We sell science toys from our own web shop and need a wooden two-wheel balance robot kit for children of eight and up. The child builds it, switches it on and watches it drive along on two wheels without falling over. Parents buy it as a cheap afternoon project, so it must work first time. A kit that arrives broken, or that needs setting up by someone who knows how, comes back to us and costs more than it earned.

It travels by post as a flat parcel and is built at a kitchen table with one cross-head screwdriver, without glue or solder. It runs indoors on level, hard floors. The buyer supplies the cells. It should have a friendly face.

The maker is an educational-toy firm. It has moulding, presswork, routing, laser and die cutting, printing and packing, and it has regular suppliers for turned, headed, cast and sintered parts, springs, plating, circuit boards, motors and battery hardware.

| Target | Value |
|---|---|
| Volume | 100,000 kits a year |
| Ex-works cost, without cells | under US$1.00 |
| Size when built | at most 110 wide, 110 long, 140 mm high |
| Mass with cells | at most 125 g |
| Packed thickness | at most 25 mm |
| Cells | two AA (IEC LR6, up to 14.5 × 50.5 mm), 3 V |
| Power in steady running | 1.7 W |
| Running time on a fresh pair | 4 h |
| Starting on a level floor | only the wheels touch the floor |
| Wheel held still by a child | drive carries 0.016 N m at the wheels |
| Finger load on the on/off control | 10 N |
| Safety | EN 71-1 and EN 62115, age eight and up |

---

**Staying upright for under a dollar**

Two wheels on one line leave the body free to tip. I can balance it with a sensor, a controller and probably a motor for each wheel, or I can hang the body from the axle as a pendulum. A second motor adds 17 g to a toy that I estimate at 109 g, so it passes 125 g before it has a board, and the electronics don't fit a one-dollar kit. The pendulum needs no setting up. It can't steer, which the brief doesn't ask for.

The pendulum only works if the weight sits low. The two cells are 46 g, the heaviest things aboard, so they lie under the deck with their axes 35 mm below the axle. The motor lies on top of the deck. About 91 g hangs with its centre of mass an estimated 23 mm below the axle, so the body rights itself with up to 0.091 × 9.81 × 23 = 20.5 N mm. If I put the cells on the deck, 20 mm higher, I lose 46 g × 9.81 × 20 mm = 9 N mm. The 11.5 N mm left is less than the drive gives at stall, and the body could turn over.

This stack sets the wheel size. While the toy runs, the lowest swinging part is the tip of the closed switch blade, 46.7 mm from the axle. A 98 mm wheel clears it by about 2 mm at any lean. Below about 94 mm the blade would scrape. A wheel at the 110 mm limit works too, but takes a quarter more plywood.

**One motor, one pair of gears**

I buy a 130-size 3 V motor, a commodity part: 0.74 N mm at 9,800 rpm and 3.53 N mm at stall. Direct drive would spin the wheels far too fast with little push. A rubber belt forgives poor alignment but ages in the bag. One open gear stage of 10 to 50 teeth gives 3.53 × 5 × 0.9 = 15.9 N mm. That is less than 20.5, so a lean of about 51 degrees balances the full push if it builds up slowly. At 10 to 1 the drive would give 31.8 N mm, more than any lean can balance.

The teeth are module 0.5, 0.7 to 0.9 mm thick at the pitch line, too fine for plywood. I mould them in acetal, which runs dry and pays for its tools at this volume. At stall the pinion carries 3.53 / 2.5 = 1.4 N on a tooth 0.67 mm thick at its root. Over the gear's 1.5 mm width that is 6 × 1.4 × 1.1 / (1.5 × 0.67²) = 14 MPa, which acetal takes.

**A gear mesh held by wood**

The frame is laser-cut from 2.5 mm plywood, left bare: nine wooden pieces from one sheet thickness, wheels included. A router would need a cutter under 1.6 mm for the narrow slits. Flat pieces also suit the 25 mm parcel.

One joint does the whole frame. A tab enters a slot, and a 2.3 mm self-tapping screw runs into a 1.6 mm slit in the tab. Its 4.5 mm flange bears on the wood around the 2.7 mm slot. The tab is 2.4 mm long in a 2.5 mm plate, so the screw pulls the joint tight before the head meets the tab. Tabs without screws would depend on the sheet's thickness, and glue is ruled out.

Plywood thickness varies, and the gear centres can't follow it. The motor therefore sits on the deck's upper face, and that face is the datum. In each deck slot of the side plates, two small nubs leave 2.4 mm for a 2.5 mm tab. They crush and press the deck against the slot's upper edge, so the slot's play and the sheet's scatter go downward. The nubs and screwed tabs need a sheet of 2.4 to 2.7 mm, still to be agreed with its supplier. The mesh runs at 15.2 mm centres. The gear has long teeth, with an addendum of 1.2 modules, and I estimate that the pair runs freely from 15.0 and still overlaps well at 15.37.

A top bar ties the side plates together above the axle. Head and neck are one flat piece that stands in the deck, with two bought self-adhesive eyes for the friendly face.

Two upright plates trap the motor by its end bosses. The motor sits 4.4 mm behind the axle: 17 g × 4.4 mm roughly balances the head and eyes, about 4 g at 17 mm in front.

**An axle pushed together by hand**

The axle is 2 mm steel wire, cut and pointed in a cold header and nickel plated. It has the same diameter as the motor shaft, so one bore design grips both. It turns in plain 2.2 mm holes in the side plates. Each hole carries about 0.45 N of weight and, at stall, at most 1.4 N from the gear: 1.85 / (2 × 2.5) = 0.4 MPa, so I leave out bushes. The middle of each wheel is 8.5 mm outside the middle of its side plate, which bends the axle to 0.45 × 8.5 / 0.785 = 5 MPa. At stall the gear adds 1.4 × 16 × 60.5 / 76.5 / 0.785 = 23 MPa, still little for steel.

A plain press fit on a 2 mm shaft is too sensitive for a child's hands. Each acetal bore has three crush ribs 0.2 mm wide, which I estimate go on with 70 N. That grip holds about 70 N × 1 mm = 0.07 N m, and half of it after creep is still twice the stall torque, or about 1.4 times in the widest bore. Two softer polyethylene collars set 0.5 mm of end float. The pinion's teeth are 8 mm long and the gear's 1.5, so the gear needs no gauge to place it.

Each wheel screws to a moulded hub and has no centre hole, so the axle ends stay covered.

**Cells, switch and leads**

I buy the holder complete with its knife switch and soldered leads, which is cheaper to handle than separate contacts. It hangs open side down, so cells change without tools. The leads run through the 2 mm gap above it, rise through a 5 mm hole at the right end of the deck, away from the gears, and twist on to the motor tags. Swapping them reverses the toy.

**Building it**

The motor goes between its plates first and gets its pinion, then drops into the deck. The neck and holder follow. The axle, with gear, collars and left side plate, slides in from the left; then come the top bar, the right side plate, the wheels, the eyes and the cells. There are sixteen screws in two lengths.

**What the brief gets**

- Volume: to be tested. Moulding and heading suit it, but the laser time for 900,000 wooden pieces a year still has to be worked out.
- Cost: not costed; the whole kit, with fuse and second pair of gears, has to be priced against US$1.00. One bare sheet material, one motor, no electronics and a bought holder serve it.
- Size: met, 96 wide, 98 long, 124.2 mm high, within 110, 110 and 140.
- Mass: met; 100 g nominal, about 109 g when I add up the pieces, of 125 g allowed.
- Packed thickness: to be tested with its packing, which must also pass drop tests for the post. The contents come to about 22 mm, with the wood in two layers (5 mm) under the motor and holder (17 mm).
- Cells and voltage: met, two in series for 3 V. The troughs are 14.55 mm wide beside the middle rib, and a 50.5 mm cell leaves its spring 3.1 mm.
- Power: missed in a room, and to be measured again with the slower motor. At rated torque it is 3 V × 0.56 A = 1.7 W, but only at 10 m/s; slower running draws more. Stall takes about 2.1 A for as long as it lasts.
- Running time: missed, and to be tested on the slower motor. An estimated 0.3 A on a level floor for 4 h is 1.2 Ah, but a room is too short for that. Even 0.56 A takes 2.2 Ah, and an alkaline AA gives about 1.5 Ah at that load.
- Only the wheels touch: to be tested. I expect a swing to about 65 degrees at the start.
- 0.016 N m at the wheels: to be tested. The tooth stress is low, but the grip of the ribs and its creep are estimates.
- 10 N on the switch: to be tested on the bought holder.
- One screwdriver, no glue or solder: met, but a 70 N push, about 95 N in the tightest bore, may need an adult, so I want it tried with children, and the ribs eased if they can't.
- EN 71-1 and EN 62115: missed until the toy is slower and has a fuse, and then to be tested. A long stall is the case to watch. Before release it needs a resettable fuse in the red lead, matched to the slower motor, that cuts off long stalls and touching lead ends; what push it costs has to be worked out.

Some weak spots stay open. The switch blade swings below the wheels, so the toy must be picked up to switch it; the web shop has yet to say if that will do. If the wheels are blocked on fresh cells, the body can swing over and the head can hit the floor. Held by its wheels, the body needs about 15 of the 15.9 N mm to go right round, so on tired cells it wants a flick. To prevent this, the weight must hang lower or be heavier, and right the body with over 20.5 × 15.9 / 15 = 22 N mm, more on fresh cells. The worst: nothing limits speed, and 9,800 / 5 = 1,960 rpm would be 10 m/s, more than a room allows. Well below that it can hurt a child, so before release the toy needs a slower motor and a second pair of gears to keep the 15.9 N mm at the wheels; room for them has still to be found. The model still has the fast motor and a single pair of gears, and it has no fuse. Bare rims need a friction of about 0.3 to use the full push, and may slip on polished floors; if a trial there shows poor driving, they need a grippier edge.

design.py (build123d, millimetres) builds the pieces and their assembly, and ends with product, the parts list, where each made piece names the folder of its shop programs. Its other words: bodies: what moves as one, the first standing still; joins: how the copies of a body hold; joints: a tree, each at 0 in the pose drawn; holds_by: the pair that keeps a setting, or hand, or load; lifted: off the floor for this move; flexible: thin and springy; rattles: tumbles in a closed room; stops: copies that meet at the end of a range; couples: gears, screws, belts and cables; rolls: how it runs on the floor; cables: drawn only; order: each copy with the way it comes from, and how far; show: about six seconds of the product at work; along: threaded on before the wire is fixed; bends: pressed aside as the other moves; yearly: how many are made in a year; spec: the ratings, loads, sizes and flows of such a product; drives: what moves each axis; tolerances: datums, sizes and fits that matter, by piece.

FILE: design.py
"""Wooden two-wheel balance robot: a pendulum body that hangs from the axle of two big wheels."""
from math import acos, atan2, cos, degrees, pi, radians, sin, sqrt, tan

from build123d import *


# Plywood, and the joint used all over the frame: a slit tab in a slot, with a screw in the slit
PLY = 2.5
SLOT_PLAY = 0.2
TAB_L = PLY - 0.1  # ends short of the far face, so that the screw's head clamps the slotted plate
TAB_W = 7
SLIT_W = 1.6
NUB_R, NUB_CRUSH, NUB_PITCH = 0.6, 0.1, 4.4  # two nubs in each of the deck's slots press it up against the slot's upper edge
PILOT_D = 1.8  # the smallest hole that the laser cuts in this sheet

# Self-tapping screws with flanged pan heads, and blunt ends that keep their thread full in a thin sheet
SCREW_D, SCREW_PITCH, SCREW_HEAD_D, SCREW_HEAD_H = 2.3, 0.8, 3.4, 1.6
SCREW_FLANGE_D, SCREW_FLANGE_H = 4.5, 0.45
LONG_SCREW, SHORT_SCREW = 6, 4  # a short one ends within one sheet: a hub screw takes 1.3 N of shear at most at stall
SCREW_END_CHAMFER = 0.45
SCREW_HOLE_D = 2.6
TIP_ROOM = 0.5

# Wheels and axle
WHEEL_D = 98
WINDOW_D, WINDOW_CIRCLE, WINDOWS = 31, 52, 4
WHEEL_X = 45.5  # inner faces
WHEEL_TURN_L, WHEEL_TURN_R = 169, 143  # each wheel is pressed on as it comes
AXLE_Z = WHEEL_D / 2
AXLE_D, AXLE_L = 2, 90
AXLE_CHAMFER = 0.3
AXLE_HOLE_D = 2.2  # plain bearings in the side plates
# Gears, hubs and collars grip their plain 2 mm shafts by narrow crush ribs, so that a hand can push them on:
# about 70 N in acetal, which still holds twice the stall torque when half of it has crept away, and 30 N in a collar
GRIP_BORE, GRIP_ROOT_D, GRIP_RIB_W, GEAR_RIBS, COLLAR_RIBS = 1.9, 2.05, 0.2, 3, 6
BORE_BAND = [-0.035, 0.035]  # the core pins are lapped to size
LEAD_IN = 0.3

# Deck and top bar
FRAME_W, FRAME_D = 74, 36  # between the side plates; front to back
DECK_Z = 27  # upper face
DECK_TAB_Y = 9
LIP_ROOT_W, LIP_W, LIP_D, LIP_R = 34, 28, 5.5, 4
WIRE_HOLE_D, WIRE_HOLE_X = 5, 32
BAR_D, BAR_Z = 12, 70  # upper face

# Side plates, heights from the floor
SIDE_BOTTOM, SIDE_HIP, SIDE_WAIST, SIDE_TOP = 20, 32, 41, 72
SIDE_TOP_D = 17
SIDE_FOOT_R, SIDE_HIP_R, SIDE_WAIST_R, SIDE_TOP_R = 1, 8, 7, 3

# Head and neck, heights from the deck
FOOT_W, FOOT_H, FOOT_R = 27.5, 9.5, 6
FLARE_W, FLARE_H, FLARE_R = 19, 16, 20
NECK_W, NECK_H, NECK_R = 15, 25.5, 35
CHIN_H, CHIN_R = 78, 2
HEAD_W, HEAD_H, HEAD_R = 39.5, 19.2, 5.5
MOUTH_W, MOUTH_H = 6.7, 5.8
NECK_TAB_W, NECK_SCREW_X = 16, 4
FACE_Y = -FRAME_D / 2
EYE_D, EYE_X, EYE_Z = 15, 10.5, DECK_Z + CHIN_H + HEAD_H / 2
EYE_BACK, EYE_PAD, EYE_H, EYE_DOME_D, EYE_FILM = 0.5, 1.5, 4.8, 13.8, 0.25
PUPIL_D, PUPIL_T, PUPIL_DROP = 8.8, 0.5, 2.1

# Gears: one spur stage of 5 to 1
MODULE, PRESSURE_ANGLE, ROOT_ROUND = 0.5, 20, 0.15
# Deep teeth take up what a wooden frame scatters: they run free from centres of 15.0, and keep a contact ratio of 1.2 up to 15.37
GEAR_ADDENDUM, DEDENDUM = 1.2, 1.5  # in modules
GEAR_THINNING, PINION_UNDERCUT = 0.12, 0.06  # the backlash; room in the pinion's flanks for the gear's tips
BOSS_FILLET = 0.3
PINION_TEETH, PINION_SHIFT, PINION_L, PINION_X = 10, 0.3, 8, -20
PINION_BOSS_D, PINION_BOSS_L, PINION_EASED_D, PINION_EASED_L, PINION_DRAFT = 4, 3, 2.35, 6.5, 0.6
GEAR_TEETH, GEAR_T, GEAR_X = 50, 1.5, -21.5
GEAR_BOSS_D, GEAR_BOSS_L, GEAR_NOSE_L = 4.8, 2.5, 0.4
# The body hangs on the axle by the top of its bearing holes, which opens the mesh by half their play. The motor lies on the deck's
# upper face, which the nubs hold against the slots' upper edges; all other play is fore and aft, and moves the centres by 0.09 at most
RUNNING_CENTRES = 15.2
CENTRES = RUNNING_CENTRES - (AXLE_HOLE_D - AXLE_D) / 2
RATIO = GEAR_TEETH / PINION_TEETH
HUB_TEETH, HUB_T, HUB_SCREW_CIRCLE = 42, 1.5, 12
HUB_BOSS_D, HUB_L = 5.5, 5
COLLAR_D, COLLAR_L, END_FLOAT = 5, 3, 0.5
COLLAR_X = FRAME_W / 2 - END_FLOAT / 2  # outer faces; the collars are slid to set the float

# Motor, frame size 130
MOTOR_D, MOTOR_FLATS, MOTOR_L, CAP_L = 20.1, 15.1, 25, 5
SHAFT_D, SHAFT_OUT, SHAFT_L = 2, 10, 38
NOSE_D, NOSE_L = 6.15, 1.7
TAIL_D, TAIL_L, TAIL_FLAT = 10, 2.3, 3.55
BLOCK_W, BLOCK_H = 8.5, 1.4
MOTOR_TAG_W, MOTOR_TAG_T, MOTOR_TAG_L, MOTOR_TAG_RISE = 1.6, 0.2, 3.2, 10
CAN_WALL, CLAW_W, CLAW_L = 0.5, 2, 2
MAGNET_BORE, MAGNET_L, MAGNET_AT = 13.6, 12, 4
CORE_D, CORE_L, CORE_AT, POLE_W, SHOE_T, SHOE_GAP, COIL_T = 12.8, 8, 6, 2.2, 0.9, 2, 1.4
COMMUTATOR_D, COMMUTATOR_L, COMMUTATOR_AT = 3.4, 5, 18.5
CAP_WALL, CAP_FLOOR, SHAFT_PLAY = 1.4, 1, 0.04
MOTOR_Z = DECK_Z + MOTOR_FLATS / 2
MOTOR_Y = sqrt(CENTRES**2 - (AXLE_Z - MOTOR_Z) ** 2)  # behind the axle, against the weight of the head
MESH_ANGLE = degrees(atan2(AXLE_Z - MOTOR_Z, MOTOR_Y))
MOUNT_W, MOUNT_H, MOUNT_R, MOUNT_TAB_W = 20, 15.3, 3, 10
MOUNT_X = MOTOR_L / 2 + 0.05  # inner faces
BOSS_PLAY = 0.15

# Cell holder, bought whole with its knife switch and leads; open side down, heights from the cells' axes.
# The troughs and contacts take IEC LR6 (AA) cells, 14.5 x 50.5 at most; the user puts them in
CELL_D, CELL_L, CELL_NUB_D, CELL_NUB_L = 14.3, 50.3, 5.1, 1.2
CELL_Y, CELL_Z, HOLDER_X = 7.6, 13.9, -4
TROUGH_R, TRAY_FLOOR, TRAY_WALL, TRAY_END = 7.3, 1.3, 1.5, 1.4
TRAY_L, TRAY_W, TRAY_R = 58, 2 * (CELL_Y + TROUGH_R + TRAY_WALL), 1.5
TRAY_TOP, TRAY_RIM, TRAY_BOTTOM = TROUGH_R + TRAY_FLOOR, 0.7, -6.4
FINGER_X, FINGER_L, FINGER_WRAP, FINGER_R = 12.7, 13, 42, 2.5
RIB_T, RIB_Z, RIB_L, RIB_SLOPE = 0.7, -2.5, 45, 2  # a cell snaps through 12.9 between rib and fingers, which give 1 mm for 12 N
STAND_Z = DECK_Z - PLY - CELL_Z  # bosses and feet hold the tray clear of the screw heads under the deck
STAND_D, STAND_BORE, STAND_FLOOR = 7.2, 5, 1.7  # the screws end 0.2 inside the deck
STANDS = [(-HOLDER_X, -CELL_Y), (-HOLDER_X, CELL_Y)]  # screw bosses, on the deck's centre line
TRAY_FOOT_X, TRAY_FOOT_L, TRAY_FOOT_T = 24, 5, 0.8
RECESS_D, WEB_T, GROOVE_W, GROOVE_L, GROOVE_Z, GROOVE_DEPTH = 7.4, 0.8, 0.9, 8, 1, 0.5
BARRIER_T, BARRIER_L, BARRIER_H = 1, 11, 1.5  # a rib between the two solder tags
ROOM_R = 0.5
SEAT_X = TRAY_L / 2 - TRAY_END  # where the contacts lie on the end walls

# The holder's contacts and knife switch
RIVET_D, RIVET_BORE, RIVET_GRIP, RIVET_HOLE_D = 2.5, 1.7, 1.6, 2.6
RIVET_HEAD_D, RIVET_HEAD_H, RIVET_EDGE_R = 4.1, 0.8, 0.25
PETALS, PETAL_D, PETAL_W, PETAL_H = 6, 5.6, 1.2, 0.55
BLADE_T, BLADE_W, BLADE_L, BLADE_OPEN, BLADE_SHUT = 0.5, 5.5, 19, 4, 24  # angles below the level
BLADE_SWING = 180 - BLADE_OPEN - BLADE_SHUT
BEAD_FROM, BEAD_TO, BEAD_R, BEAD_H = 4.5, 16, 1.25, 0.25  # embossed along the blade
WASHER_D, WASHER_T, WASHER_H = 5.4, 0.2, 0.3  # dished, 0.45 high when free: it presses with 70 N
CLIP_T, CLIP_RING, CLIP_ARM_W, CLIP_JAW_W, CLIP_JAW_AT = 0.3, 6.4, 3, 2.4, 9.2  # the jaw lies so far from the blade's pivot
CLIP_JAW = [(3.6, 1), (-0.3, 1), (-1.3, 0.2), (-2.7, 1.1)]  # arch, knee and flare: above the shut blade's centre line, off the wall
CLIP_ALONG, CLIP_ABOVE = 2 * CELL_Y * cos(radians(BLADE_SHUT)), 2 * CELL_Y * sin(radians(BLADE_SHUT))  # its rivet, from the shut blade's pivot
LEDGE_T, LEDGE_W, LEDGE_PLAY, STOP_W, BLADE_SLOT_W = 0.6, 1, 0.1, 2, 1.2
SPRING_WIRE, SPRING_D, SPRING_TIP_D, SPRING_COILS = 0.5, 6.4, 5, 3  # conical, 7 long when free: 1.4 N/mm and 5 N on the cell
SPRING_L = 2 * SEAT_X - CELL_L - RIVET_HEAD_H - WASHER_H - BLADE_T
PAD_H = RIVET_GRIP - WEB_T - CLIP_T  # under the plus contact that faces the clip
TAG_HOLE, TAG_RING, TAG_T, TAG_W, TAG_EYE, TAG_EYE_AT, TAG_PLAY = 2.7, 4.8, 0.3, 2.5, 1.2, 4.8, 0.3
LEAD_D, STRAND_D = 1.3, 0.6
STRIPPED = [[14.5, -6.3, 42.2], [13, 7, 44.3]]  # where the black and the red lead's bare ends begin

LOW = (Align.CENTER, Align.CENTER, Align.MIN)
HIGH = (Align.CENTER, Align.CENTER, Align.MAX)
UP = (Align.CENTER, Align.MIN)
DOWN = (Align.CENTER, Align.MAX)


def polar(r, angle):
    return r * cos(radians(angle)), r * sin(radians(angle))


def symmetric_outline(half):
    """An outline that is symmetric about Y, from the corners (x, y, radius) of its right half, bottom to top."""
    corners = half + [(-x, y, r) for x, y, r in reversed(half)]
    with BuildSketch(mode=Mode.PRIVATE) as outline:
        Polygon(*[(x, y) for x, y, _ in corners], align=None)
        for x, y, r in corners:
            if r:
                fillet(outline.vertices().sort_by_distance((x, y, 0))[0], r)
    return outline.sketch


def slit_tab(width, screw, slits=(0,)):
    """A tab that stands out toward -Y from an edge on the X axis, and the slits that its screws bite into."""
    with BuildSketch(mode=Mode.PRIVATE) as tab:
        Rectangle(width, TAB_L, align=DOWN)
    with BuildSketch(mode=Mode.PRIVATE) as slit:
        with Locations(*[(x, -PLY) for x in slits]):
            Rectangle(SLIT_W, screw + TIP_ROOM, align=UP)
    return tab.sketch, slit.sketch


def toothed_outline(teeth, shift=0.0, addendum=1.0, dedendum=1.25, thinning=0.0, undercut=0.0):
    """Involute teeth, the first on +X."""
    pitch_r = MODULE * teeth / 2
    base_r = pitch_r * cos(radians(PRESSURE_ANGLE))
    tip_r, root_r = pitch_r + MODULE * (addendum + shift), pitch_r - MODULE * (dedendum - shift)
    thickness = MODULE * (pi / 2 + 2 * shift * tan(radians(PRESSURE_ANGLE))) - thinning
    involute = lambda r: tan(acos(base_r / r)) - acos(base_r / r)
    half_angle = lambda r: degrees(thickness / 2 / pitch_r + involute(pitch_r) - involute(max(r, base_r)) - (undercut / r if r < base_r else 0))
    foot_r = root_r + ROOT_ROUND
    start_r = max(base_r, foot_r)
    with BuildSketch(mode=Mode.PRIVATE) as outline:
        with BuildLine():
            for k in range(teeth):
                mid, step = 360 * k / teeth, 360 / teeth
                flank = lambda r, side: polar(r, mid + side * half_angle(r))
                for side in (-1, 1):
                    ThreePointArc(*[flank(r, side) for r in (start_r, (start_r + tip_r) / 2, tip_r)])
                    if foot_r < base_r:
                        Line(flank(foot_r, side), flank(base_r, side))
                ThreePointArc(flank(tip_r, -1), polar(tip_r, mid), flank(tip_r, 1))
                ThreePointArc(flank(foot_r, 1), polar(root_r, mid + step / 2), polar(foot_r, mid + step - half_angle(foot_r)))
        make_face()
    return outline.sketch


def press_bore(bottom, top, ribs=GEAR_RIBS, draft=0.0):
    """The bore that grips a 2 mm shaft by its crush ribs, with a lead-in at each mouth. A long one widens upward between the ribs."""
    r = GRIP_BORE / 2
    with BuildPart(mode=Mode.PRIVATE) as bore:
        with BuildSketch(Plane.XY.offset(bottom)):
            Circle(GRIP_ROOT_D / 2)
        extrude(amount=top - bottom, taper=-draft)
        with BuildSketch(Plane.XY.offset(bottom)):
            with PolarLocations(r, ribs):
                Rectangle(r, GRIP_RIB_W)
        extrude(amount=top - bottom, mode=Mode.SUBTRACT)
        with BuildSketch(Plane.XZ):
            Polygon((0, bottom), (r + LEAD_IN, bottom), (r, bottom + LEAD_IN), (r, top - LEAD_IN), (r + LEAD_IN, top), (0, top), align=None)
        revolve(axis=Axis.Z)
    return bore.part


# ---------------------------------------------------------------- plywood


def make_wheel():
    with BuildPart() as wheel:
        with BuildSketch():
            Circle(WHEEL_D / 2)
            with PolarLocations(WINDOW_CIRCLE / 2, WINDOWS):
                Circle(WINDOW_D / 2, mode=Mode.SUBTRACT)
            with PolarLocations(HUB_SCREW_CIRCLE / 2, 2):
                Circle(PILOT_D / 2, mode=Mode.SUBTRACT)
        extrude(amount=PLY)
    return wheel.part


def make_deck():
    front = -FRAME_D / 2
    outline = symmetric_outline([(LIP_W / 2, front - LIP_D, LIP_R), (LIP_ROOT_W / 2, front, 0), (FRAME_W / 2, front, 0), (FRAME_W / 2, -front, 0)])
    tab, slit = slit_tab(TAB_W, LONG_SCREW)
    with BuildPart() as deck:
        with BuildSketch():
            add(outline)
            with Locations(*[Location((side * FRAME_W / 2, y), side * 90) for side in (-1, 1) for y in (-DECK_TAB_Y, DECK_TAB_Y)]):
                add(tab)
                add(slit, mode=Mode.SUBTRACT)
            with Locations((0, FACE_Y + PLY / 2)):  # the neck's slot
                Rectangle(NECK_TAB_W + SLOT_PLAY, PLY + SLOT_PLAY, mode=Mode.SUBTRACT)
            with Locations(*[(side * (MOUNT_X + PLY / 2), MOTOR_Y) for side in (-1, 1)]):  # the motor plates' slots
                Rectangle(PLY + SLOT_PLAY, MOUNT_TAB_W + SLOT_PLAY, mode=Mode.SUBTRACT)
            with Locations((WIRE_HOLE_X, 0)):
                Circle(WIRE_HOLE_D / 2, mode=Mode.SUBTRACT)
            with Locations(*[(HOLDER_X + x, y) for x, y in STANDS]):  # pilots of the holder's screws
                Circle(PILOT_D / 2, mode=Mode.SUBTRACT)
        extrude(amount=PLY)
    return deck.part


def make_top_bar():
    tab, slit = slit_tab(TAB_W, LONG_SCREW)
    with BuildPart() as bar:
        with BuildSketch():
            Rectangle(FRAME_W, BAR_D)
            with Locations(*[Location((side * FRAME_W / 2, 0), side * 90) for side in (-1, 1)]):
                add(tab)
                add(slit, mode=Mode.SUBTRACT)
        extrude(amount=PLY)
    return bar.part


FRAME_SCREWS = [(-DECK_TAB_Y, DECK_Z - PLY / 2), (DECK_TAB_Y, DECK_Z - PLY / 2), (0, BAR_Z - PLY / 2)]  # y, z


def deck_slot():
    """The origin lies on the upper edge, which sets the gear mesh. The play and the scatter of the sheet go below, between the nubs."""
    with BuildSketch(mode=Mode.PRIVATE) as slot:
        Rectangle(TAB_W + SLOT_PLAY, PLY + SLOT_PLAY, align=DOWN)
        with Locations(*[(side * NUB_PITCH / 2, NUB_CRUSH - PLY - NUB_R) for side in (-1, 1)]):
            Circle(NUB_R, mode=Mode.SUBTRACT)
    return slot.sketch


def make_side_plate():
    """The origin is the axle's bearing hole."""
    slot = deck_slot()
    outline = symmetric_outline([
        (FRAME_D / 2, SIDE_BOTTOM - AXLE_Z, SIDE_FOOT_R), (FRAME_D / 2, SIDE_HIP - AXLE_Z, SIDE_HIP_R),
        (SIDE_TOP_D / 2, SIDE_WAIST - AXLE_Z, SIDE_WAIST_R), (SIDE_TOP_D / 2, SIDE_TOP - AXLE_Z, SIDE_TOP_R)])
    with BuildPart() as plate:
        with BuildSketch():
            add(outline)
            Circle(AXLE_HOLE_D / 2, mode=Mode.SUBTRACT)
            with Locations((0, BAR_Z - PLY / 2 - AXLE_Z)):  # the top bar's slot
                Rectangle(TAB_W + SLOT_PLAY, PLY + SLOT_PLAY, mode=Mode.SUBTRACT)
            with Locations(*[(y, DECK_Z - AXLE_Z) for y in (-DECK_TAB_Y, DECK_TAB_Y)]):
                add(slot, mode=Mode.SUBTRACT)
        extrude(amount=PLY)
    return plate.part


def make_head():
    outline = symmetric_outline([
        (FOOT_W / 2, 0, 0), (FOOT_W / 2, FOOT_H, FOOT_R), (FLARE_W / 2, FLARE_H, FLARE_R), (NECK_W / 2, NECK_H, NECK_R),
        (NECK_W / 2, CHIN_H, CHIN_R), (HEAD_W / 2, CHIN_H, HEAD_R), (HEAD_W / 2, CHIN_H + HEAD_H, HEAD_R)])
    tab, slits = slit_tab(NECK_TAB_W, LONG_SCREW, (-NECK_SCREW_X, NECK_SCREW_X))
    with BuildPart() as head:
        with BuildSketch():
            add([outline, tab])
            add(slits, mode=Mode.SUBTRACT)
            Polygon((0, CHIN_H - MOUTH_H), (MOUTH_W / 2, CHIN_H), (-MOUTH_W / 2, CHIN_H), align=None, mode=Mode.SUBTRACT)
        extrude(amount=PLY)
    return head.part


def motor_plate_outline():
    outline = symmetric_outline([(MOUNT_W / 2, 0, 0), (MOUNT_W / 2, MOUNT_H, MOUNT_R)])
    tab, slit = slit_tab(MOUNT_TAB_W, SHORT_SCREW)
    return outline + tab - slit


def make_motor_front_plate():
    outline = motor_plate_outline()
    with BuildPart() as plate:
        with BuildSketch():
            add(outline)
            with Locations((0, MOTOR_FLATS / 2)):  # takes the front boss of a 130 motor
                Circle((NOSE_D + BOSS_PLAY) / 2, mode=Mode.SUBTRACT)
        extrude(amount=PLY)
    return plate.part


def tail_outline(play=0.0):
    """The rear boss of a 130 motor: round, with a flat below."""
    with BuildSketch(mode=Mode.PRIVATE) as outline:
        Circle((TAIL_D + play) / 2)
        with Locations((0, -TAIL_FLAT - play / 2)):
            Rectangle(TAIL_D, TAIL_D, align=DOWN, mode=Mode.SUBTRACT)
    return outline.sketch


def make_motor_rear_plate():
    outline, hole = motor_plate_outline(), tail_outline(BOSS_PLAY)
    with BuildPart() as plate:
        with BuildSketch():
            add(outline)
            with Locations((0, MOTOR_FLATS / 2)):
                add(hole, mode=Mode.SUBTRACT)
        extrude(amount=PLY)
    return plate.part


# ---------------------------------------------------------------- axle and gears


def make_axle():
    with BuildPart() as axle:
        Cylinder(AXLE_D / 2, AXLE_L)
        chamfer(axle.edges().filter_by(GeomType.CIRCLE), AXLE_CHAMFER)
    return axle.part


def make_driven_gear():
    teeth = toothed_outline(GEAR_TEETH, addendum=GEAR_ADDENDUM, dedendum=DEDENDUM, thinning=GEAR_THINNING)
    bore = press_bore(-GEAR_NOSE_L, GEAR_T + GEAR_BOSS_L)
    with BuildPart() as gear:
        extrude(teeth, GEAR_T)
        with BuildSketch(Plane.XY.offset(GEAR_T)):
            Circle(GEAR_BOSS_D / 2)
        extrude(amount=GEAR_BOSS_L, taper=1)
        fillet(gear.faces().filter_by(GeomType.CONE).edges().sort_by(Axis.Z)[0], BOSS_FILLET)
        Cylinder(GEAR_BOSS_D / 2, GEAR_NOSE_L, align=HIGH)
        add(bore, mode=Mode.SUBTRACT)
    return gear.part


def make_pinion():
    teeth = toothed_outline(PINION_TEETH, PINION_SHIFT, dedendum=DEDENDUM, undercut=PINION_UNDERCUT)
    bore = press_bore(-PINION_BOSS_L, PINION_L, draft=PINION_DRAFT)
    with BuildPart() as pinion:
        extrude(teeth, PINION_L)
        Cylinder(PINION_BOSS_D / 2, PINION_BOSS_L, align=HIGH)
        with BuildSketch(Plane.XY.offset(PINION_L)):  # the bore is eased beyond its grip
            Circle(PINION_EASED_D / 2)
        extrude(amount=-PINION_EASED_L, taper=PINION_DRAFT, mode=Mode.SUBTRACT)
        add(bore, mode=Mode.SUBTRACT)
    return pinion.part


def make_hub_gear():
    """A gear that meshes with nothing: it is the wheel's hub."""
    teeth, bore = toothed_outline(HUB_TEETH), press_bore(0, HUB_L)
    with BuildPart() as hub:
        extrude(teeth, HUB_T)
        with BuildSketch(Plane.XY.offset(HUB_T)):
            Circle(HUB_BOSS_D / 2)
        extrude(amount=HUB_L - HUB_T, taper=1)
        fillet(hub.faces().filter_by(GeomType.CONE).edges().sort_by(Axis.Z)[0], BOSS_FILLET)
        add(bore, mode=Mode.SUBTRACT)
        with PolarLocations(HUB_SCREW_CIRCLE / 2, 2):
            Hole(SCREW_HOLE_D / 2)
    return hub.part


def make_collar():
    bore = press_bore(0, COLLAR_L, COLLAR_RIBS)
    with BuildPart() as collar:
        Cylinder(COLLAR_D / 2, COLLAR_L, align=LOW)
        add(bore, mode=Mode.SUBTRACT)
    return collar.part


# ---------------------------------------------------------------- bought: the cell holder with its switch


def tray_finger(side):
    """It curls under a cell; its rounded tip leads the cell in."""
    round_cell = lambda r, angle: (side * (CELL_Y + polar(r, angle)[0]), -polar(r, angle)[1])
    inner, outer = ([round_cell(r, a) for a in (0, FINGER_WRAP / 2, FINGER_WRAP)] for r in (TROUGH_R, TROUGH_R + TRAY_WALL))
    with BuildPart(mode=Mode.PRIVATE) as finger:
        with BuildSketch(Plane.YZ):
            with BuildLine():
                Polyline(inner[0], (inner[0][0], TRAY_RIM), (outer[0][0], TRAY_RIM), outer[0])
                ThreePointArc(*outer)
                SagittaArc(outer[-1], inner[-1], side * TRAY_WALL / 2)
                ThreePointArc(*inner)
            make_face()
        extrude(amount=FINGER_L, both=True)
        with BuildSketch(Plane.XZ):
            RectangleRounded(FINGER_L, -2 * TRAY_BOTTOM, FINGER_R)
        extrude(amount=TRAY_W, both=True, mode=Mode.INTERSECT)
    return finger.part


def end_face(end):
    """The outside of an end wall, with its y upward."""
    return Plane((end * TRAY_L / 2, 0, 0), x_dir=(0, end, 0), z_dir=(end, 0, 0))


def make_holder_tray():
    """The origin lies midway between the cells."""
    fingers, inside = [tray_finger(side) for side in (-1, 1)], CELL_Y + TROUGH_R
    with BuildPart() as tray:
        # floor and walls; below the rim only the end walls stand
        with Locations((0, 0, TRAY_TOP)):
            Box(TRAY_L, TRAY_W, TRAY_TOP - TRAY_BOTTOM, align=HIGH)
        fillet(tray.edges(), TRAY_R)
        with BuildSketch(Plane.YZ):
            add(symmetric_outline([(TRAY_W, 2 * TRAY_BOTTOM, 0), (TRAY_W, TRAY_RIM, 0), (inside, TRAY_RIM, 0), (inside, TROUGH_R, ROOM_R)]))
        extrude(amount=SEAT_X, both=True, mode=Mode.SUBTRACT)
        with Locations((-FINGER_X, 0, 0), (FINGER_X, 0, 0)):
            add(fingers)
        # rib between the cells
        with BuildSketch(Plane.XZ):
            add(symmetric_outline([(RIB_L / 2, RIB_Z, ROOM_R), (RIB_L / 2 + RIB_SLOPE, TROUGH_R, 0)]))
        extrude(amount=RIB_T / 2, both=True)
        # a block stops the shut blade, and a ledge keeps the clip from turning
        with BuildSketch(Plane.YZ.offset(SEAT_X)):
            with Locations(Location((-CELL_Y, 0), -BLADE_SHUT)):
                with Locations((BLADE_L - STOP_W / 2, BLADE_W / 2)):
                    Rectangle(STOP_W, STOP_W, align=UP)
                with Locations((CLIP_ALONG, CLIP_ABOVE + CLIP_RING / 2 + LEDGE_PLAY)):
                    Rectangle(CLIP_RING, LEDGE_W, align=UP)
        extrude(amount=-LEDGE_T)
        # the end of a slot in the front wall stops the open blade
        with BuildSketch(Plane.YZ.offset(SEAT_X)):
            with Locations(Location((-CELL_Y, 0), BLADE_OPEN)):
                Rectangle(BLADE_L, BLADE_W, align=(Align.MAX, Align.CENTER))
        extrude(amount=-BLADE_SLOT_W, mode=Mode.SUBTRACT)
        with BuildSketch(Plane.YZ.offset(-SEAT_X)):
            with Locations((CELL_Y, 0)):
                Circle(CLIP_RING / 2)
        extrude(amount=PAD_H)
        # recesses and holes for the rivets
        with Locations(end_face(-1), end_face(1)):
            with Locations((-CELL_Y, 0), (CELL_Y, 0)):
                CounterBoreHole(RIVET_HOLE_D / 2, RECESS_D / 2, TRAY_END - WEB_T, TRAY_END + PAD_H)
        with Locations(end_face(1)):
            with Locations((0, GROOVE_Z)):
                Box(GROOVE_W, GROOVE_L, GROOVE_DEPTH, align=HIGH, mode=Mode.SUBTRACT)
        # the solder tags lie sunk in upright channels, a cell's pitch apart, with the barrier between them
        with Locations(end_face(-1)):
            with Locations((-CELL_Y, TRAY_TOP / 2), (CELL_Y, TRAY_TOP / 2)):
                Box(TAG_W + TAG_PLAY, TRAY_TOP, TRAY_END - WEB_T, align=HIGH, mode=Mode.SUBTRACT)
            with Locations((0, GROOVE_Z)):
                Box(BARRIER_T, BARRIER_L, BARRIER_H, align=LOW)
        # screw bosses and feet toward the deck
        with BuildSketch(Plane.XY.offset(TRAY_TOP)):
            with Locations(*STANDS):
                Circle(STAND_D / 2)
            with GridLocations(2 * TRAY_FOOT_X, 2 * CELL_Y, 2, 2):
                Rectangle(TRAY_FOOT_L, TRAY_FOOT_T)
        extrude(amount=STAND_Z - TRAY_TOP, taper=1)
        with Locations(*[Plane((x, y, TROUGH_R), z_dir=(0, 0, -1)) for x, y in STANDS]):
            CounterBoreHole(SCREW_HOLE_D / 2, STAND_BORE / 2, STAND_Z - STAND_FLOOR - TROUGH_R, STAND_Z - TROUGH_R)
    return tray.part


def make_contact_rivet():
    """As set. The head is a cell's plus contact, or clamps a spring's eye; the hollow tail is split and curled over outside."""
    with BuildPart() as rivet:
        Cylinder(RIVET_HEAD_D / 2, RIVET_HEAD_H, align=LOW)
        fillet(rivet.edges().group_by(Axis.Z)[-1], RIVET_EDGE_R)
        Cylinder(RIVET_D / 2, RIVET_GRIP + PETAL_H / 2, align=HIGH)
        with BuildSketch(*[Plane.XZ.rotated((0, 0, 360 * k / PETALS)) for k in range(PETALS)]):
            with Locations(((RIVET_BORE + PETAL_D) / 4, -RIVET_GRIP - PETAL_H / 2)):
                SlotOverall((PETAL_D - RIVET_BORE) / 2, PETAL_H)
        extrude(amount=PETAL_W / 2, both=True)
        with Locations((0, 0, -RIVET_GRIP / 2)):
            Cylinder(RIVET_BORE / 2, RIVET_GRIP, align=HIGH, mode=Mode.SUBTRACT)
    return rivet.part


def make_switch_blade():
    with BuildPart() as blade:
        with BuildSketch():
            with Locations((BLADE_L / 2, 0)):
                SlotCenterToCenter(BLADE_L, BLADE_W)
        extrude(amount=BLADE_T)
        Hole(RIVET_HOLE_D / 2)
        # the bead stands out toward the cells, and is hollow behind
        for face, mode in ((BLADE_T, Mode.ADD), (0, Mode.SUBTRACT)):
            middle = Vector((BEAD_FROM + BEAD_TO) / 2, 0, face + BEAD_H - BEAD_R)
            with BuildPart(mode=mode):
                with BuildSketch(Plane(middle)):
                    SlotCenterToCenter(BEAD_TO - BEAD_FROM, 2 * BEAD_R)
                    split(bisect_by=Plane.XZ)
                revolve(axis=Axis(middle, (1, 0, 0)), revolution_arc=-180)
                split(bisect_by=Plane.XY.offset(face))
    return blade.part


def make_pivot_washer():
    """As pressed: its rim bears on the blade, and its crown under the rivet's head."""
    rim, eye = WASHER_D / 2, RIVET_HOLE_D / 2
    with BuildPart() as washer:
        with BuildSketch(Plane.XZ):
            Polygon((rim, 0), (rim, WASHER_T), (eye, WASHER_H), (eye, WASHER_H - WASHER_T), align=None)
        revolve(axis=Axis.Z)
    return washer.part


def make_switch_clip():
    """A leaf spring, drawn free; x runs along the shut blade to its pivot. The blade lifts the jaw by 0.3, and the knee snaps over its bead."""
    top, jaw_x = CLIP_RING / 2, CLIP_ALONG - CLIP_JAW_AT
    path = [(top - CLIP_ARM_W, 0), *[(above - CLIP_ABOVE, off) for above, off in CLIP_JAW]]
    with BuildPart() as clip:
        with BuildSketch():
            Circle(top)
            with Locations((-top, top)):
                Rectangle(top + jaw_x + CLIP_JAW_W / 2, CLIP_ARM_W, align=(Align.MIN, Align.MAX))
        extrude(amount=CLIP_T)
        Hole(RIVET_HOLE_D / 2)
        with BuildSketch(Plane.YZ.offset(jaw_x)):
            Polygon(*path[::-1], *[(y, z + CLIP_T) for y, z in path], align=None)
        extrude(amount=CLIP_JAW_W / 2, both=True)
    return clip.part


def make_cell_spring():
    """As fitted. The wire starts as a flat eye, which the rivet's head clamps, runs out to the base coil, and rises as a cone."""
    eye, base, tip = (RIVET_HOLE_D + SPRING_WIRE) / 2, (SPRING_D - SPRING_WIRE) / 2, (SPRING_TIP_D - SPRING_WIRE) / 2
    low, high, step = SPRING_WIRE / 2, SPRING_L - SPRING_WIRE / 2, 30
    stretches = [(270, eye, low), (180, base, low), (360 * SPRING_COILS, tip, high), (120, tip, high)]  # degrees wound, to this radius and height
    stations = [(eye, low)]
    for angle, r, z in stretches:
        (r0, z0), count = stations[-1], angle // step
        stations += [(r0 + (r - r0) * k / count, z0 + (z - z0) * k / count) for k in range(1, count + 1)]
    with BuildPart() as spring:
        with BuildLine():
            wire = Spline(*[(*polar(r, k * step), z) for k, (r, z) in enumerate(stations)])
        with BuildSketch(Plane(wire @ 0, z_dir=wire % 0)):
            Circle(SPRING_WIRE / 2)
        sweep()
    return spring.part


def make_solder_tag():
    with BuildPart() as tag:
        with BuildSketch():
            Circle(TAG_RING / 2)
            with Locations((TAG_EYE_AT / 2, 0)):
                SlotCenterToCenter(TAG_EYE_AT, TAG_W)
            Circle(TAG_HOLE / 2, mode=Mode.SUBTRACT)
            with Locations((TAG_EYE_AT, 0)):
                Circle(TAG_EYE / 2, mode=Mode.SUBTRACT)
        extrude(amount=TAG_T)
    return tag.part


# ---------------------------------------------------------------- other bought parts


def make_cell():
    with BuildPart() as cell:
        Cylinder(CELL_D / 2, CELL_L - CELL_NUB_L, align=LOW)
        fillet(cell.edges().filter_by(GeomType.CIRCLE), 0.5)
        Cylinder(CELL_NUB_D / 2, CELL_L, align=LOW)
    return cell.part


def tapping_screw(length):
    with BuildPart() as screw:
        with BuildSketch(Plane.XZ):
            with BuildLine():
                Polyline((SCREW_HEAD_D / 2, SCREW_FLANGE_H), (SCREW_FLANGE_D / 2, SCREW_FLANGE_H - 0.1), (SCREW_FLANGE_D / 2, 0), (SCREW_D / 2, 0),
                         (SCREW_D / 2, SCREW_END_CHAMFER - length), (SCREW_D / 2 - SCREW_END_CHAMFER, -length), (0, -length), (0, SCREW_HEAD_H), (0.7, SCREW_HEAD_H))
                RadiusArc((0.7, SCREW_HEAD_H), (SCREW_HEAD_D / 2, SCREW_FLANGE_H), 1.2)
            make_face()
        revolve(axis=Axis.Z)
        for plane in (Plane.XZ, Plane.YZ):  # cross recess
            with BuildSketch(plane):
                Polygon((-0.4, 0.4), (0.4, 0.4), (1.2, SCREW_HEAD_H), (-1.2, SCREW_HEAD_H), align=None)
            extrude(amount=0.25, both=True, mode=Mode.SUBTRACT)
    return screw.part


def make_long_screw():
    return tapping_screw(LONG_SCREW)


def make_short_screw():
    return tapping_screw(SHORT_SCREW)


def make_eye_back():
    with BuildPart() as back:
        Cylinder(EYE_D / 2, EYE_BACK, align=LOW)
        Cylinder(EYE_DOME_D / 2 - EYE_FILM, EYE_PAD, align=LOW)
    return back.part


def make_eye_dome():
    spring_line = EYE_PAD + PUPIL_T
    with BuildPart() as dome:
        with Locations((0, 0, EYE_BACK)):
            Cylinder(EYE_D / 2, EYE_FILM, align=LOW)
        for film, mode in ((0, Mode.ADD), (EYE_FILM, Mode.SUBTRACT)):
            r = EYE_DOME_D / 2 - film
            with BuildSketch(Plane.XZ):
                with BuildLine():
                    Polyline((0, EYE_H - film), (0, EYE_BACK), (r, EYE_BACK), (r, spring_line))
                    EllipticalCenterArc((0, spring_line), r, EYE_H - film - spring_line, start_angle=0, arc_size=90)
                make_face()
            revolve(axis=Axis.Z, mode=mode)
    return dome.part


def make_eye_pupil():
    with BuildPart() as pupil:
        Cylinder(PUPIL_D / 2, PUPIL_T, align=LOW)
    return pupil.part


# The motor's parts: the can's face lies on z = 0, the shaft points to +z, and the tags stick out sideways on the +y side.


def motor_outline(inset=0.0):
    with BuildSketch(mode=Mode.PRIVATE) as outline:
        Circle(MOTOR_D / 2 - inset)
        Rectangle(MOTOR_D, MOTOR_FLATS - 2 * inset, mode=Mode.INTERSECT)
        fillet(outline.vertices(), 2 - inset)
    return outline.sketch


def motor_claws():
    """Two tabs of the can, bent into grooves in the end cap."""
    with BuildPart(mode=Mode.PRIVATE) as claws:
        with Locations(*[(side * (MOTOR_D / 2 - 0.6), 0, CAP_L - MOTOR_L) for side in (-1, 1)]):
            Box(0.8, CLAW_W, CLAW_L, align=HIGH)
    return claws.part


def make_motor_can():
    outer, inner, claws = motor_outline(), motor_outline(CAN_WALL), motor_claws()
    with BuildPart() as can:
        extrude(outer, CAP_L - MOTOR_L)
        fillet(can.faces().sort_by(Axis.Z)[-1].edges(), 0.8)
        extrude(Pos(0, 0, -CAN_WALL) * inner, CAP_L - MOTOR_L, mode=Mode.SUBTRACT)
        Cylinder(NOSE_D / 2, NOSE_L, align=LOW)  # holds the front bearing
        fillet(can.faces().sort_by(Axis.Z)[-1].edges(), 0.4)
        Hole((SHAFT_D + SHAFT_PLAY) / 2)
        add(claws)
        with Locations((0, 0, -MAGNET_AT - 2)):  # windows of the lugs that locate the magnets
            Box(MOTOR_D + 1, 1.5, 1.5, mode=Mode.SUBTRACT)
    return can.part


def make_motor_magnet():
    inner = motor_outline(CAN_WALL)
    with BuildPart() as magnet:
        with BuildSketch(Plane.XY.offset(-MAGNET_AT)):
            add(inner)
            Circle(MAGNET_BORE / 2, mode=Mode.SUBTRACT)
            with Locations((MAGNET_BORE / 4, 0)):
                Rectangle(MOTOR_D, MOTOR_D, align=(Align.MIN, Align.CENTER), mode=Mode.INTERSECT)
        extrude(amount=-MAGNET_L)
    return magnet.part


def brush_strip(side):
    """One brush: a leaf that lies on the commutator, runs up through the terminal block and ends as a tag."""
    x, top = COMMUTATOR_D / 2, MOTOR_FLATS / 2 + BLOCK_H
    root = BLOCK_W / 2 - 1
    tip = Vector(root, top + MOTOR_TAG_T) + Vector(polar(MOTOR_TAG_L, MOTOR_TAG_RISE))
    path = [(x, -1.5), (x, 1.5), (root, MOTOR_FLATS / 2 - 1.5), (root, top + MOTOR_TAG_T), (tip.X, tip.Y)]
    back = [(tip.X, tip.Y - MOTOR_TAG_T), (root + MOTOR_TAG_T, top + 0.1), *[(u + MOTOR_TAG_T, v) for u, v in path[2::-1]]]
    with BuildPart(mode=Mode.PRIVATE) as strip:
        with BuildSketch(Plane.XY.offset(CAP_L / 2 - MOTOR_L)):
            Polygon(*[(side * u, v) for u, v in (path + back)[::-side]], align=None)
        extrude(amount=MOTOR_TAG_W / 2, both=True)
    return strip.part


def make_motor_minus_terminal():
    return brush_strip(1)


def make_motor_plus_terminal():
    return brush_strip(-1)


def make_motor_end_cap():
    outer, inner, tail = motor_outline(), motor_outline(CAP_WALL), tail_outline()
    strips = [brush_strip(side) for side in (-1, 1)]
    with BuildPart() as cap:
        extrude(Pos(0, 0, -MOTOR_L) * outer, CAP_L)
        extrude(Pos(0, 0, CAP_FLOOR - MOTOR_L) * inner, CAP_L, mode=Mode.SUBTRACT)
        extrude(Pos(0, 0, -MOTOR_L) * tail, -TAIL_L)
        with BuildSketch(Plane.XY.offset(-MOTOR_L)):  # terminal block
            add(symmetric_outline([(BLOCK_W / 2, MOTOR_FLATS / 2, 0), (BLOCK_W / 2, MOTOR_FLATS / 2 + BLOCK_H, 0.7)]))
        extrude(amount=CAP_L)
        with Locations(*[(side * MOTOR_D / 2, 0, -MOTOR_L) for side in (-1, 1)]):  # grooves for the can's claws
            Box(2, CLAW_W, CAP_L, align=LOW, mode=Mode.SUBTRACT)
        Hole((SHAFT_D + SHAFT_PLAY) / 2, MOTOR_L + TAIL_L)  # rear bearing
        add(strips, mode=Mode.SUBTRACT)
    return cap.part


def make_motor_shaft():
    """The shaft with its three-pole core."""
    with BuildPart() as shaft:
        with Locations((0, 0, SHAFT_OUT)):
            Cylinder(SHAFT_D / 2, SHAFT_L, align=HIGH)
        chamfer(shaft.edges().filter_by(GeomType.CIRCLE), 0.2)
        with BuildSketch(Plane.XY.offset(-CORE_AT)):
            Circle(CORE_D / 2)
            Circle(CORE_D / 2 - SHOE_T, mode=Mode.SUBTRACT)
            with PolarLocations(CORE_D / 2, 3, 60):
                Rectangle(3 * SHOE_T, SHOE_GAP, mode=Mode.SUBTRACT)
            with PolarLocations(0, 3):
                Rectangle((CORE_D - SHOE_T) / 2, POLE_W, align=(Align.MIN, Align.CENTER))
            Circle(SHAFT_D)
        extrude(amount=-CORE_L)
    return shaft.part


def make_motor_winding():
    with BuildPart() as winding:
        with BuildSketch(Plane.YZ.offset(SHAFT_D + 0.1)):
            with Locations((0, -CORE_AT - CORE_L / 2)):
                RectangleRounded(POLE_W + 2 * COIL_T, CORE_L + 2 * COIL_T, COIL_T)
                Rectangle(POLE_W, CORE_L, mode=Mode.SUBTRACT)
        extrude(amount=2 * COIL_T - 0.1)
    return winding.part


def make_motor_commutator():
    with BuildPart() as commutator:
        with BuildSketch(Plane.XY.offset(-COMMUTATOR_AT)):
            Circle(COMMUTATOR_D / 2)
            Circle(SHAFT_D / 2, mode=Mode.SUBTRACT)
            with PolarLocations(COMMUTATOR_D / 2, 3, 90):
                Rectangle(0.6, 0.25, mode=Mode.SUBTRACT)
        extrude(amount=-COMMUTATOR_L)
    return commutator.part


# ---------------------------------------------------------------- places


def facing(side, x, y=0.0, z=AXLE_Z, turn=0.0):
    """A piece's z points along side * x and its x points along turn, which is measured from +y toward +z."""
    return Location((x, y, z), (90, side * 90, turn if side > 0 else 180 - turn))


def across(side, x, y=0.0, z=AXLE_Z):
    """The same, upright."""
    return Location((x, y, z), (90, side * 90, 0))


def from_below(x, y, z=DECK_Z - PLY):
    return Location((x, y, z), (180, 0, 0))


def in_holder(end, x, y, turn=0.0):
    """On a cell's line, x from the holder's middle toward that end, facing the cells."""
    return facing(-end, HOLDER_X + end * x, y, CELL_Z, turn)


def hub_screw_places(side, turn):
    return [facing(-side, side * (WHEEL_X - HUB_T), polar(HUB_SCREW_CIRCLE / 2, a)[0], AXLE_Z + polar(HUB_SCREW_CIRCLE / 2, a)[1], a) for a in (turn, turn + 180)]

MOTOR = across(-1, -MOTOR_L / 2, MOTOR_Y, MOTOR_Z)
TAGS = [facing(-1, HOLDER_X - SEAT_X - WEB_T, side * CELL_Y, CELL_Z, 90) for side in (-1, 1)]

if __name__ == "__main__":
    wheel, deck, top_bar, side_plate, head = make_wheel(), make_deck(), make_top_bar(), make_side_plate(), make_head()
    front_plate, rear_plate = make_motor_front_plate(), make_motor_rear_plate()
    axle, gear, pinion, hub, collar = make_axle(), make_driven_gear(), make_pinion(), make_hub_gear(), make_collar()
    tray, rivet, blade, clip, spring = make_holder_tray(), make_contact_rivet(), make_switch_blade(), make_switch_clip(), make_cell_spring()
    washer, tag, cell, long_screw, short_screw = make_pivot_washer(), make_solder_tag(), make_cell(), make_long_screw(), make_short_screw()
    eye_back, eye_dome, pupil = make_eye_back(), make_eye_dome(), make_eye_pupil()
    can, magnet, cap, shaft = make_motor_can(), make_motor_magnet(), make_motor_end_cap(), make_motor_shaft()
    minus, plus, winding, commutator = make_motor_minus_terminal(), make_motor_plus_terminal(), make_motor_winding(), make_motor_commutator()
    eyes = [Location((side * EYE_X, FACE_Y, EYE_Z), (90, 0, 0)) for side in (-1, 1)]
    assembly = Compound(children=[
        Location((0, 0, DECK_Z - PLY)) * deck,  # Deck-1
        across(-1, -FRAME_W / 2) * side_plate,  # Side plate-1
        across(1, FRAME_W / 2) * side_plate,  # Side plate-2
        Location((0, 0, BAR_Z - PLY)) * top_bar,  # Top bar-1
        Location((0, FACE_Y + PLY, DECK_Z), (90, 0, 0)) * head,  # Head-1
        across(-1, -MOUNT_X, MOTOR_Y, DECK_Z) * front_plate,  # Motor front plate-1
        across(1, MOUNT_X, MOTOR_Y, DECK_Z) * rear_plate,  # Motor rear plate-1
        *[across(side, side * (FRAME_W / 2 + PLY), y, z) * long_screw for side in (-1, 1) for y, z in FRAME_SCREWS],  # Long screw
        *[from_below(side * NECK_SCREW_X, FACE_Y + PLY / 2) * long_screw for side in (-1, 1)],  # Long screw
        *[from_below(side * (MOUNT_X + PLY / 2), MOTOR_Y) * short_screw for side in (-1, 1)],  # Short screw
        *[from_below(HOLDER_X + x, y, DECK_Z - PLY - STAND_FLOOR) * short_screw for x, y in STANDS],  # Short screw
        *[place * short_screw for place in hub_screw_places(-1, WHEEL_TURN_L) + hub_screw_places(1, WHEEL_TURN_R)],  # Short screw
        *[place * eye_back for place in eyes],  # Eye back
        *[place * eye_dome for place in eyes],  # Eye dome
        *[place * Location((0, -PUPIL_DROP, EYE_PAD)) * pupil for place in eyes],  # Eye pupil
        MOTOR * can,  # Motor can-1
        *[MOTOR * Rot(0, 0, a) * magnet for a in (0, 180)],  # Motor magnet
        MOTOR * cap,  # Motor end cap-1
        MOTOR * minus,  # Motor minus terminal-1
        MOTOR * plus,  # Motor plus terminal-1
        MOTOR * shaft,  # Motor shaft-1
        *[MOTOR * Rot(0, 0, a) * winding for a in (0, 120, 240)],  # Motor winding
        MOTOR * commutator,  # Motor commutator-1
        facing(-1, PINION_X, MOTOR_Y, MOTOR_Z, 180 - MESH_ANGLE) * pinion,  # Pinion-1
        across(1, 0) * axle,  # Axle-1
        facing(-1, GEAR_X, turn=180 / GEAR_TEETH - MESH_ANGLE) * gear,  # Driven gear-1
        *[across(-side, side * COLLAR_X) * collar for side in (-1, 1)],  # Collar
        facing(1, -WHEEL_X, turn=WHEEL_TURN_L) * hub,  # Hub gear-1
        facing(-1, WHEEL_X, turn=WHEEL_TURN_R) * hub,  # Hub gear-2
        facing(-1, -WHEEL_X, turn=WHEEL_TURN_L) * wheel,  # Wheel-1
        facing(1, WHEEL_X, turn=WHEEL_TURN_R) * wheel,  # Wheel-2
        Location((HOLDER_X, 0, CELL_Z)) * tray,  # Holder tray-1
        *[in_holder(end, SEAT_X + WEB_T + (end < 0) * TAG_T - RIVET_GRIP, side * CELL_Y) * rivet for end in (-1, 1) for side in (-1, 1)],  # Contact rivet
        *[place * tag for place in TAGS],  # Solder tag
        in_holder(1, SEAT_X, -CELL_Y, 180 + BLADE_OPEN) * blade,  # Switch blade-1
        in_holder(1, SEAT_X - BLADE_T, -CELL_Y) * washer,  # Pivot washer-1
        in_holder(1, SEAT_X, CELL_Y, 180 - BLADE_SHUT) * clip,  # Switch clip-1
        in_holder(-1, SEAT_X, -CELL_Y) * spring,  # Cell spring-1
        in_holder(1, SEAT_X - CLIP_T, CELL_Y) * spring,  # Cell spring-2
        in_holder(-1, SEAT_X - SPRING_L, -CELL_Y) * cell,  # AA cell-1
        in_holder(1, SEAT_X - CLIP_T - SPRING_L, CELL_Y) * cell,  # AA cell-2
    ])


def copies(piece, *numbers):
    return [f"{piece}-{n}" for n in numbers]


def motor_tag(side):
    u, v = polar(MOTOR_TAG_L - 0.6, MOTOR_TAG_RISE)
    return [MOTOR_L / 2 - CAP_L / 2, MOTOR_Y + side * (BLOCK_W / 2 - 1 + u), DECK_Z + MOTOR_FLATS + BLOCK_H + v + MOTOR_TAG_T]


def lead(finish, side, above):
    """From a solder tag's eye round the holder's edge, through the gap over it, up through the deck, and back to the motor."""
    y, end, gap_z = side * 0.75, HOLDER_X - TRAY_L / 2, CELL_Z + (TRAY_TOP + STAND_Z) / 2
    eye = list((TAGS[side > 0] * Location((TAG_EYE_AT, 0, TAG_T))).position)
    below = [(eye, [-1.2, -side * 0.8, 1]), ([end - 0.8, side * CELL_Y / 2, gap_z - 1.4], [0.45, -side, 0.7]), ([end + 3, 1.5 * y, gap_z], [1, -side * 0.2, 0]),
             ([end + 12, y, gap_z], [1, 0, 0]), ([WIRE_HOLE_X - 4, y, gap_z], [1, 0, 0]), ([WIRE_HOLE_X + 0.5, y, DECK_Z + 0.7], [0, 0, 1])]
    return {"d": LEAD_D, "finish": finish, "through": [["body", at, way] for at, way in below + above]}


def bought_screw(length, grams):
    thread = {"male": True, "d": SCREW_D, "pitch": -SCREW_PITCH, "from": [0, 0, 0], "to": [0, 0, -length]}
    return {"bought": f"self-tapping screw {SCREW_D} x {length}, flanged pan head, cross recess, blunt end", "material": "steel", "finish": "nickel", "grams": grams, "threads": [thread]}


PLYWOOD = {"material": "plywood", "finish": "plywood"}
MOTOR_UNIT = "small brushed DC motor 130, 3 V, 12500 rpm"
HOLDER_UNIT = "battery holder 2 x AA with knife switch, 58 x 33 x 15, leads, 3 V"
EYE_UNIT = "self-adhesive wiggle eye 15 mm"
STATOR = ["Motor can-1", "Motor end cap-1", "Motor minus terminal-1", "Motor plus terminal-1", *copies("Motor magnet", 1, 2)]
ROTOR = ["Motor shaft-1", "Motor commutator-1", *copies("Motor winding", 1, 2, 3)]
HOLDER = ["Holder tray-1", "Switch blade-1", "Pivot washer-1", "Switch clip-1", *copies("Contact rivet", 1, 2, 3, 4), *copies("Cell spring", 1, 2), *copies("Solder tag", 1, 2)]
LEFT, RIGHT, FRONT, ABOVE, BELOW = [-1, 0, 0], [1, 0, 0], [0, -1, 0], [0, 0, 1], [0, 0, -1]

product = {
    "name": "Wooden two-wheel balance robot kit (toy)",
    "yearly": 100000,
    "pieces": {
        "Wheel": {"folder": "wheel", **PLYWOOD},
        "Deck": {"folder": "deck", **PLYWOOD},
        "Side plate": {"folder": "side_plate", **PLYWOOD},
        "Top bar": {"folder": "top_bar", **PLYWOOD},
        "Head": {"folder": "head", **PLYWOOD},
        "Motor front plate": {"folder": "motor_front_plate", **PLYWOOD},
        "Motor rear plate": {"folder": "motor_rear_plate", **PLYWOOD},
        "Axle": {"folder": "axle", "material": "cold-heading steel C10C", "finish": "nickel"},
        "Driven gear": {"folder": "driven_gear", "material": "acetal (POM)", "finish": "#ff7014 plastic"},
        "Pinion": {"folder": "pinion", "material": "acetal (POM)", "finish": "#ff7014 plastic"},
        "Hub gear": {"folder": "hub_gear", "material": "acetal (POM)", "finish": "white plastic"},
        "Collar": {"folder": "collar", "material": "HDPE", "finish": "#ff6414 plastic"},
        "Holder tray": {"bought": HOLDER_UNIT, "material": "PP", "finish": "black plastic", "grams": 5.3},
        "Contact rivet": {"bought": HOLDER_UNIT, "material": "brass", "finish": "brass", "grams": 0.2},
        "Switch blade": {"bought": HOLDER_UNIT, "material": "steel, nickel plated", "finish": "nickel", "grams": 0.5},
        "Pivot washer": {"bought": HOLDER_UNIT, "material": "spring steel, nickel plated", "finish": "nickel", "grams": 0.03},
        "Switch clip": {"bought": HOLDER_UNIT, "material": "phosphor bronze", "finish": "bronze", "grams": 0.15, "flexible": True},
        "Cell spring": {"bought": HOLDER_UNIT, "material": "spring steel, nickel plated", "finish": "nickel", "grams": 0.1, "flexible": True},
        "Solder tag": {"bought": HOLDER_UNIT, "material": "brass, tinned", "finish": "tinned", "grams": 0.05},
        "Long screw": bought_screw(LONG_SCREW, 0.24),
        "Short screw": bought_screw(SHORT_SCREW, 0.18),
        "AA cell": {"bought": "CELL AA", "finish": "#202226 paint", "grams": 23},
        "Eye back": {"bought": EYE_UNIT, "material": "PVC", "finish": "#f4f1f8 plastic", "grams": 0.15},
        "Eye dome": {"bought": EYE_UNIT, "material": "PET", "finish": "clear", "grams": 0.1},
        "Eye pupil": {"bought": EYE_UNIT, "material": "PVC", "finish": "black plastic", "grams": 0.04, "rattles": True},
        "Motor can": {"bought": MOTOR_UNIT, "material": "steel", "finish": "zinc steel", "grams": 5.2},
        "Motor magnet": {"bought": MOTOR_UNIT, "material": "ferrite", "finish": "dark grey paint", "grams": 2.3},
        "Motor end cap": {"bought": MOTOR_UNIT, "material": "PA6", "finish": "#e6dfcf plastic", "grams": 0.9},
        "Motor minus terminal": {"bought": MOTOR_UNIT, "material": "phosphor bronze", "finish": "copper", "grams": 0.04},
        "Motor plus terminal": {"bought": MOTOR_UNIT, "material": "phosphor bronze", "finish": "copper", "grams": 0.04},
        "Motor shaft": {"bought": MOTOR_UNIT, "material": "steel", "finish": "steel", "grams": 4.2},
        "Motor winding": {"bought": MOTOR_UNIT, "material": "copper", "finish": "copper", "grams": 0.6},
        "Motor commutator": {"bought": MOTOR_UNIT, "material": "copper", "finish": "copper", "grams": 0.15},
    },
    "tolerances": {piece: {"features": [{"at": [0, 0, z], "d": GRIP_BORE, "size": BORE_BAND}]}
                   for piece, z in (("Driven gear", GEAR_T), ("Hub gear", HUB_T), ("Pinion", 0), ("Collar", COLLAR_L / 2))},
    "bodies": {
        "body": ["Deck-1"],
        "wheels": ["Axle-1", "Driven gear-1", *copies("Collar", 1, 2), *copies("Hub gear", 1, 2), *copies("Wheel", 1, 2), *copies("Short screw", 5, 6, 7, 8)],
        "rotor": [*ROTOR, "Pinion-1"],
        "blade": ["Switch blade-1"],
    },
    "joins": [
        *[[piece, "Axle-1", "press"] for piece in ["Driven gear-1", *copies("Collar", 1, 2), *copies("Hub gear", 1, 2)]],
        ["Pinion-1", "Motor shaft-1", "press"],
        *[[eye, "Head-1", "glue"] for eye in copies("Eye back", 1, 2)],  # by their own adhesive pads
        *[[plate, "Deck-1", "press"] for plate in copies("Side plate", 1, 2)],
        *[[cell, "Holder tray-1", "snap"] for cell in copies("AA cell", 1, 2)],
    ],
    "joints": [
        {"name": "axle", "type": "hinge", "on": "body", "moves": "wheels", "at": [0, 0, AXLE_Z], "axis": [1, 0, 0]},
        {"name": "motor", "type": "hinge", "on": "body", "moves": "rotor", "at": [0, MOTOR_Y, MOTOR_Z], "axis": [1, 0, 0]},
        # The dished washer gives the pivot 60 N mm of friction, with or without cells: 3 N at the blade's tip. Shut, the clip presses on the blade
        # with 0.8 N, and its knee behind the bead adds 0.8 N at the tip. The blade swings lower than the wheels, so the toy is picked up to switch it.
        {"name": "switch", "type": "hinge", "on": "body", "moves": "blade", "at": [HOLDER_X + SEAT_X, -CELL_Y, CELL_Z], "axis": [1, 0, 0],
         "range": [0, BLADE_SWING], "holds_by": ["Pivot washer-1", "Switch blade-1"], "lifted": True},
    ],
    "stops": [{"joint": "switch", "at": at, "between": ["Switch blade-1", "Holder tray-1"]} for at in (0, BLADE_SWING)],
    "bends": [["Switch clip-1", "Switch blade-1"]],
    "couples": [{"follows": "motor", "drive": "axle", "ratio": -RATIO, "between": ["Pinion-1", "Driven gear-1"]}],
    # The motor gives 0.74 mN m at 9800 rpm and 3.53 mN m at stall; the gears pass on 90% of it. The body rights itself with 20.6 mN m at most,
    # and 15 swing it over the top from rest: at a full 3 V, held by its wheels, it spins round the axle.
    "drives": [{"joint": "axle", "by": ["Motor can-1", "Motor shaft-1"], "rated": 0.0033, "peak": 0.0159, "speed": 9800 * 6 / RATIO}],
    "rolls": {"along": [0, -1, 0], "wheels": [["axle", "Wheel-1"], ["axle", "Wheel-2"]], "driven_by": "axle"},
    # One rail: two alkaline AA cells in series, 3 V, 0.3 A on the floor, 0.56 A at rated torque and 2.1 A at stall. There is no driver, sensor, board or fuse.
    # Plus of cell 2 > rivet 2 > tag 2 > red lead > motor > black lead > tag 1 > rivet 1 > spring 1 > minus of cell 1.
    # Plus of cell 1 > rivet 3 > switch blade > switch clip > spring 2 > minus of cell 2: the blade is the stop switch.
    "cables": [
        lead("black pvc", -1, [([28, -4.5, 35.5], [-0.8, -0.3, 0.55]), (STRIPPED[0], [-1, 0.1, 0.5])]),
        lead("red pvc", 1, [([26, 3, 37], [-0.8, 0.2, 0.65]), (STRIPPED[1], [-1, 0.4, 0.2])]),
        *[{"d": STRAND_D, "finish": "copper", "through": [["body", end, [-1, 0.4, 0.3]], ["body", motor_tag(side), [-0.5, 1, 0]]]} for end, side in zip(STRIPPED, (-1, 1))],
    ],
    "order": [
        {"put": ["Deck-1"]},
        {"group": "motor", "steps": [
            {"put": STATOR + ROTOR},
            {"put": ["Motor front plate-1"], "from": LEFT, "travel": 15},
            {"put": ["Motor rear plate-1"], "from": RIGHT, "travel": 10},
            {"put": ["Pinion-1"], "from": LEFT, "travel": 10}]},
        {"put": ["@motor"], "from": ABOVE, "travel": 20},
        {"put": copies("Short screw", 1, 2), "from": BELOW, "travel": 10},
        {"put": ["Head-1"], "from": ABOVE, "travel": 25},
        {"put": copies("Long screw", 7, 8), "from": BELOW, "travel": 10},
        {"put": HOLDER, "from": BELOW, "travel": 20},  # with its leads, which go up through the deck to the motor
        {"put": copies("Short screw", 3, 4), "from": BELOW, "travel": 25},
        {"group": "axle", "steps": [
            {"put": ["Axle-1"]},
            {"put": ["Driven gear-1"], "from": LEFT, "travel": 30},
            {"put": ["Collar-1"], "from": LEFT, "travel": 15},
            {"put": ["Collar-2"], "from": RIGHT, "travel": 15},
            {"put": ["Side plate-1"], "from": LEFT, "travel": 15}]},
        {"put": ["@axle"], "from": LEFT, "travel": 90},
        {"put": copies("Long screw", 1, 2), "from": LEFT, "travel": 15},
        {"put": ["Top bar-1"], "from": RIGHT, "travel": 20},
        {"put": ["Long screw-3"], "from": LEFT, "travel": 15},
        {"put": ["Side plate-2"], "from": RIGHT, "travel": 15},
        {"put": copies("Long screw", 4, 5, 6), "from": RIGHT, "travel": 15},
        {"group": "left wheel", "steps": [
            {"put": ["Wheel-1"]}, {"put": ["Hub gear-1"], "from": RIGHT, "travel": 10}, {"put": copies("Short screw", 5, 6), "from": RIGHT, "travel": 10}]},
        {"put": ["@left wheel"], "from": LEFT, "travel": 15},
        {"group": "right wheel", "steps": [
            {"put": ["Wheel-2"]}, {"put": ["Hub gear-2"], "from": LEFT, "travel": 10}, {"put": copies("Short screw", 7, 8), "from": LEFT, "travel": 10}]},
        {"put": ["@right wheel"], "from": RIGHT, "travel": 15},
        {"put": ["Eye back-1", "Eye dome-1", "Eye pupil-1"], "from": FRONT, "travel": 15},
        {"put": ["Eye back-2", "Eye dome-2", "Eye pupil-2"], "from": FRONT, "travel": 15},
        {"put": copies("AA cell", 1, 2), "from": BELOW, "travel": 25},
    ],
    "show": [
        {"move": {"switch": BLADE_SWING}, "seconds": 1},
        {"move": {"axle": 720}, "seconds": 4.2},
        {"move": {"switch": 0}, "seconds": 0.8},
    ],
    "spec": {"size": [None, 98, 125], "grams": 100, "volts": 3, "watts": 1.7, "run_hours": 4,
             "loads": [{"joint": "axle", "newton_metres": 0.016}, {"joint": "switch", "newtons": 10}]},
}
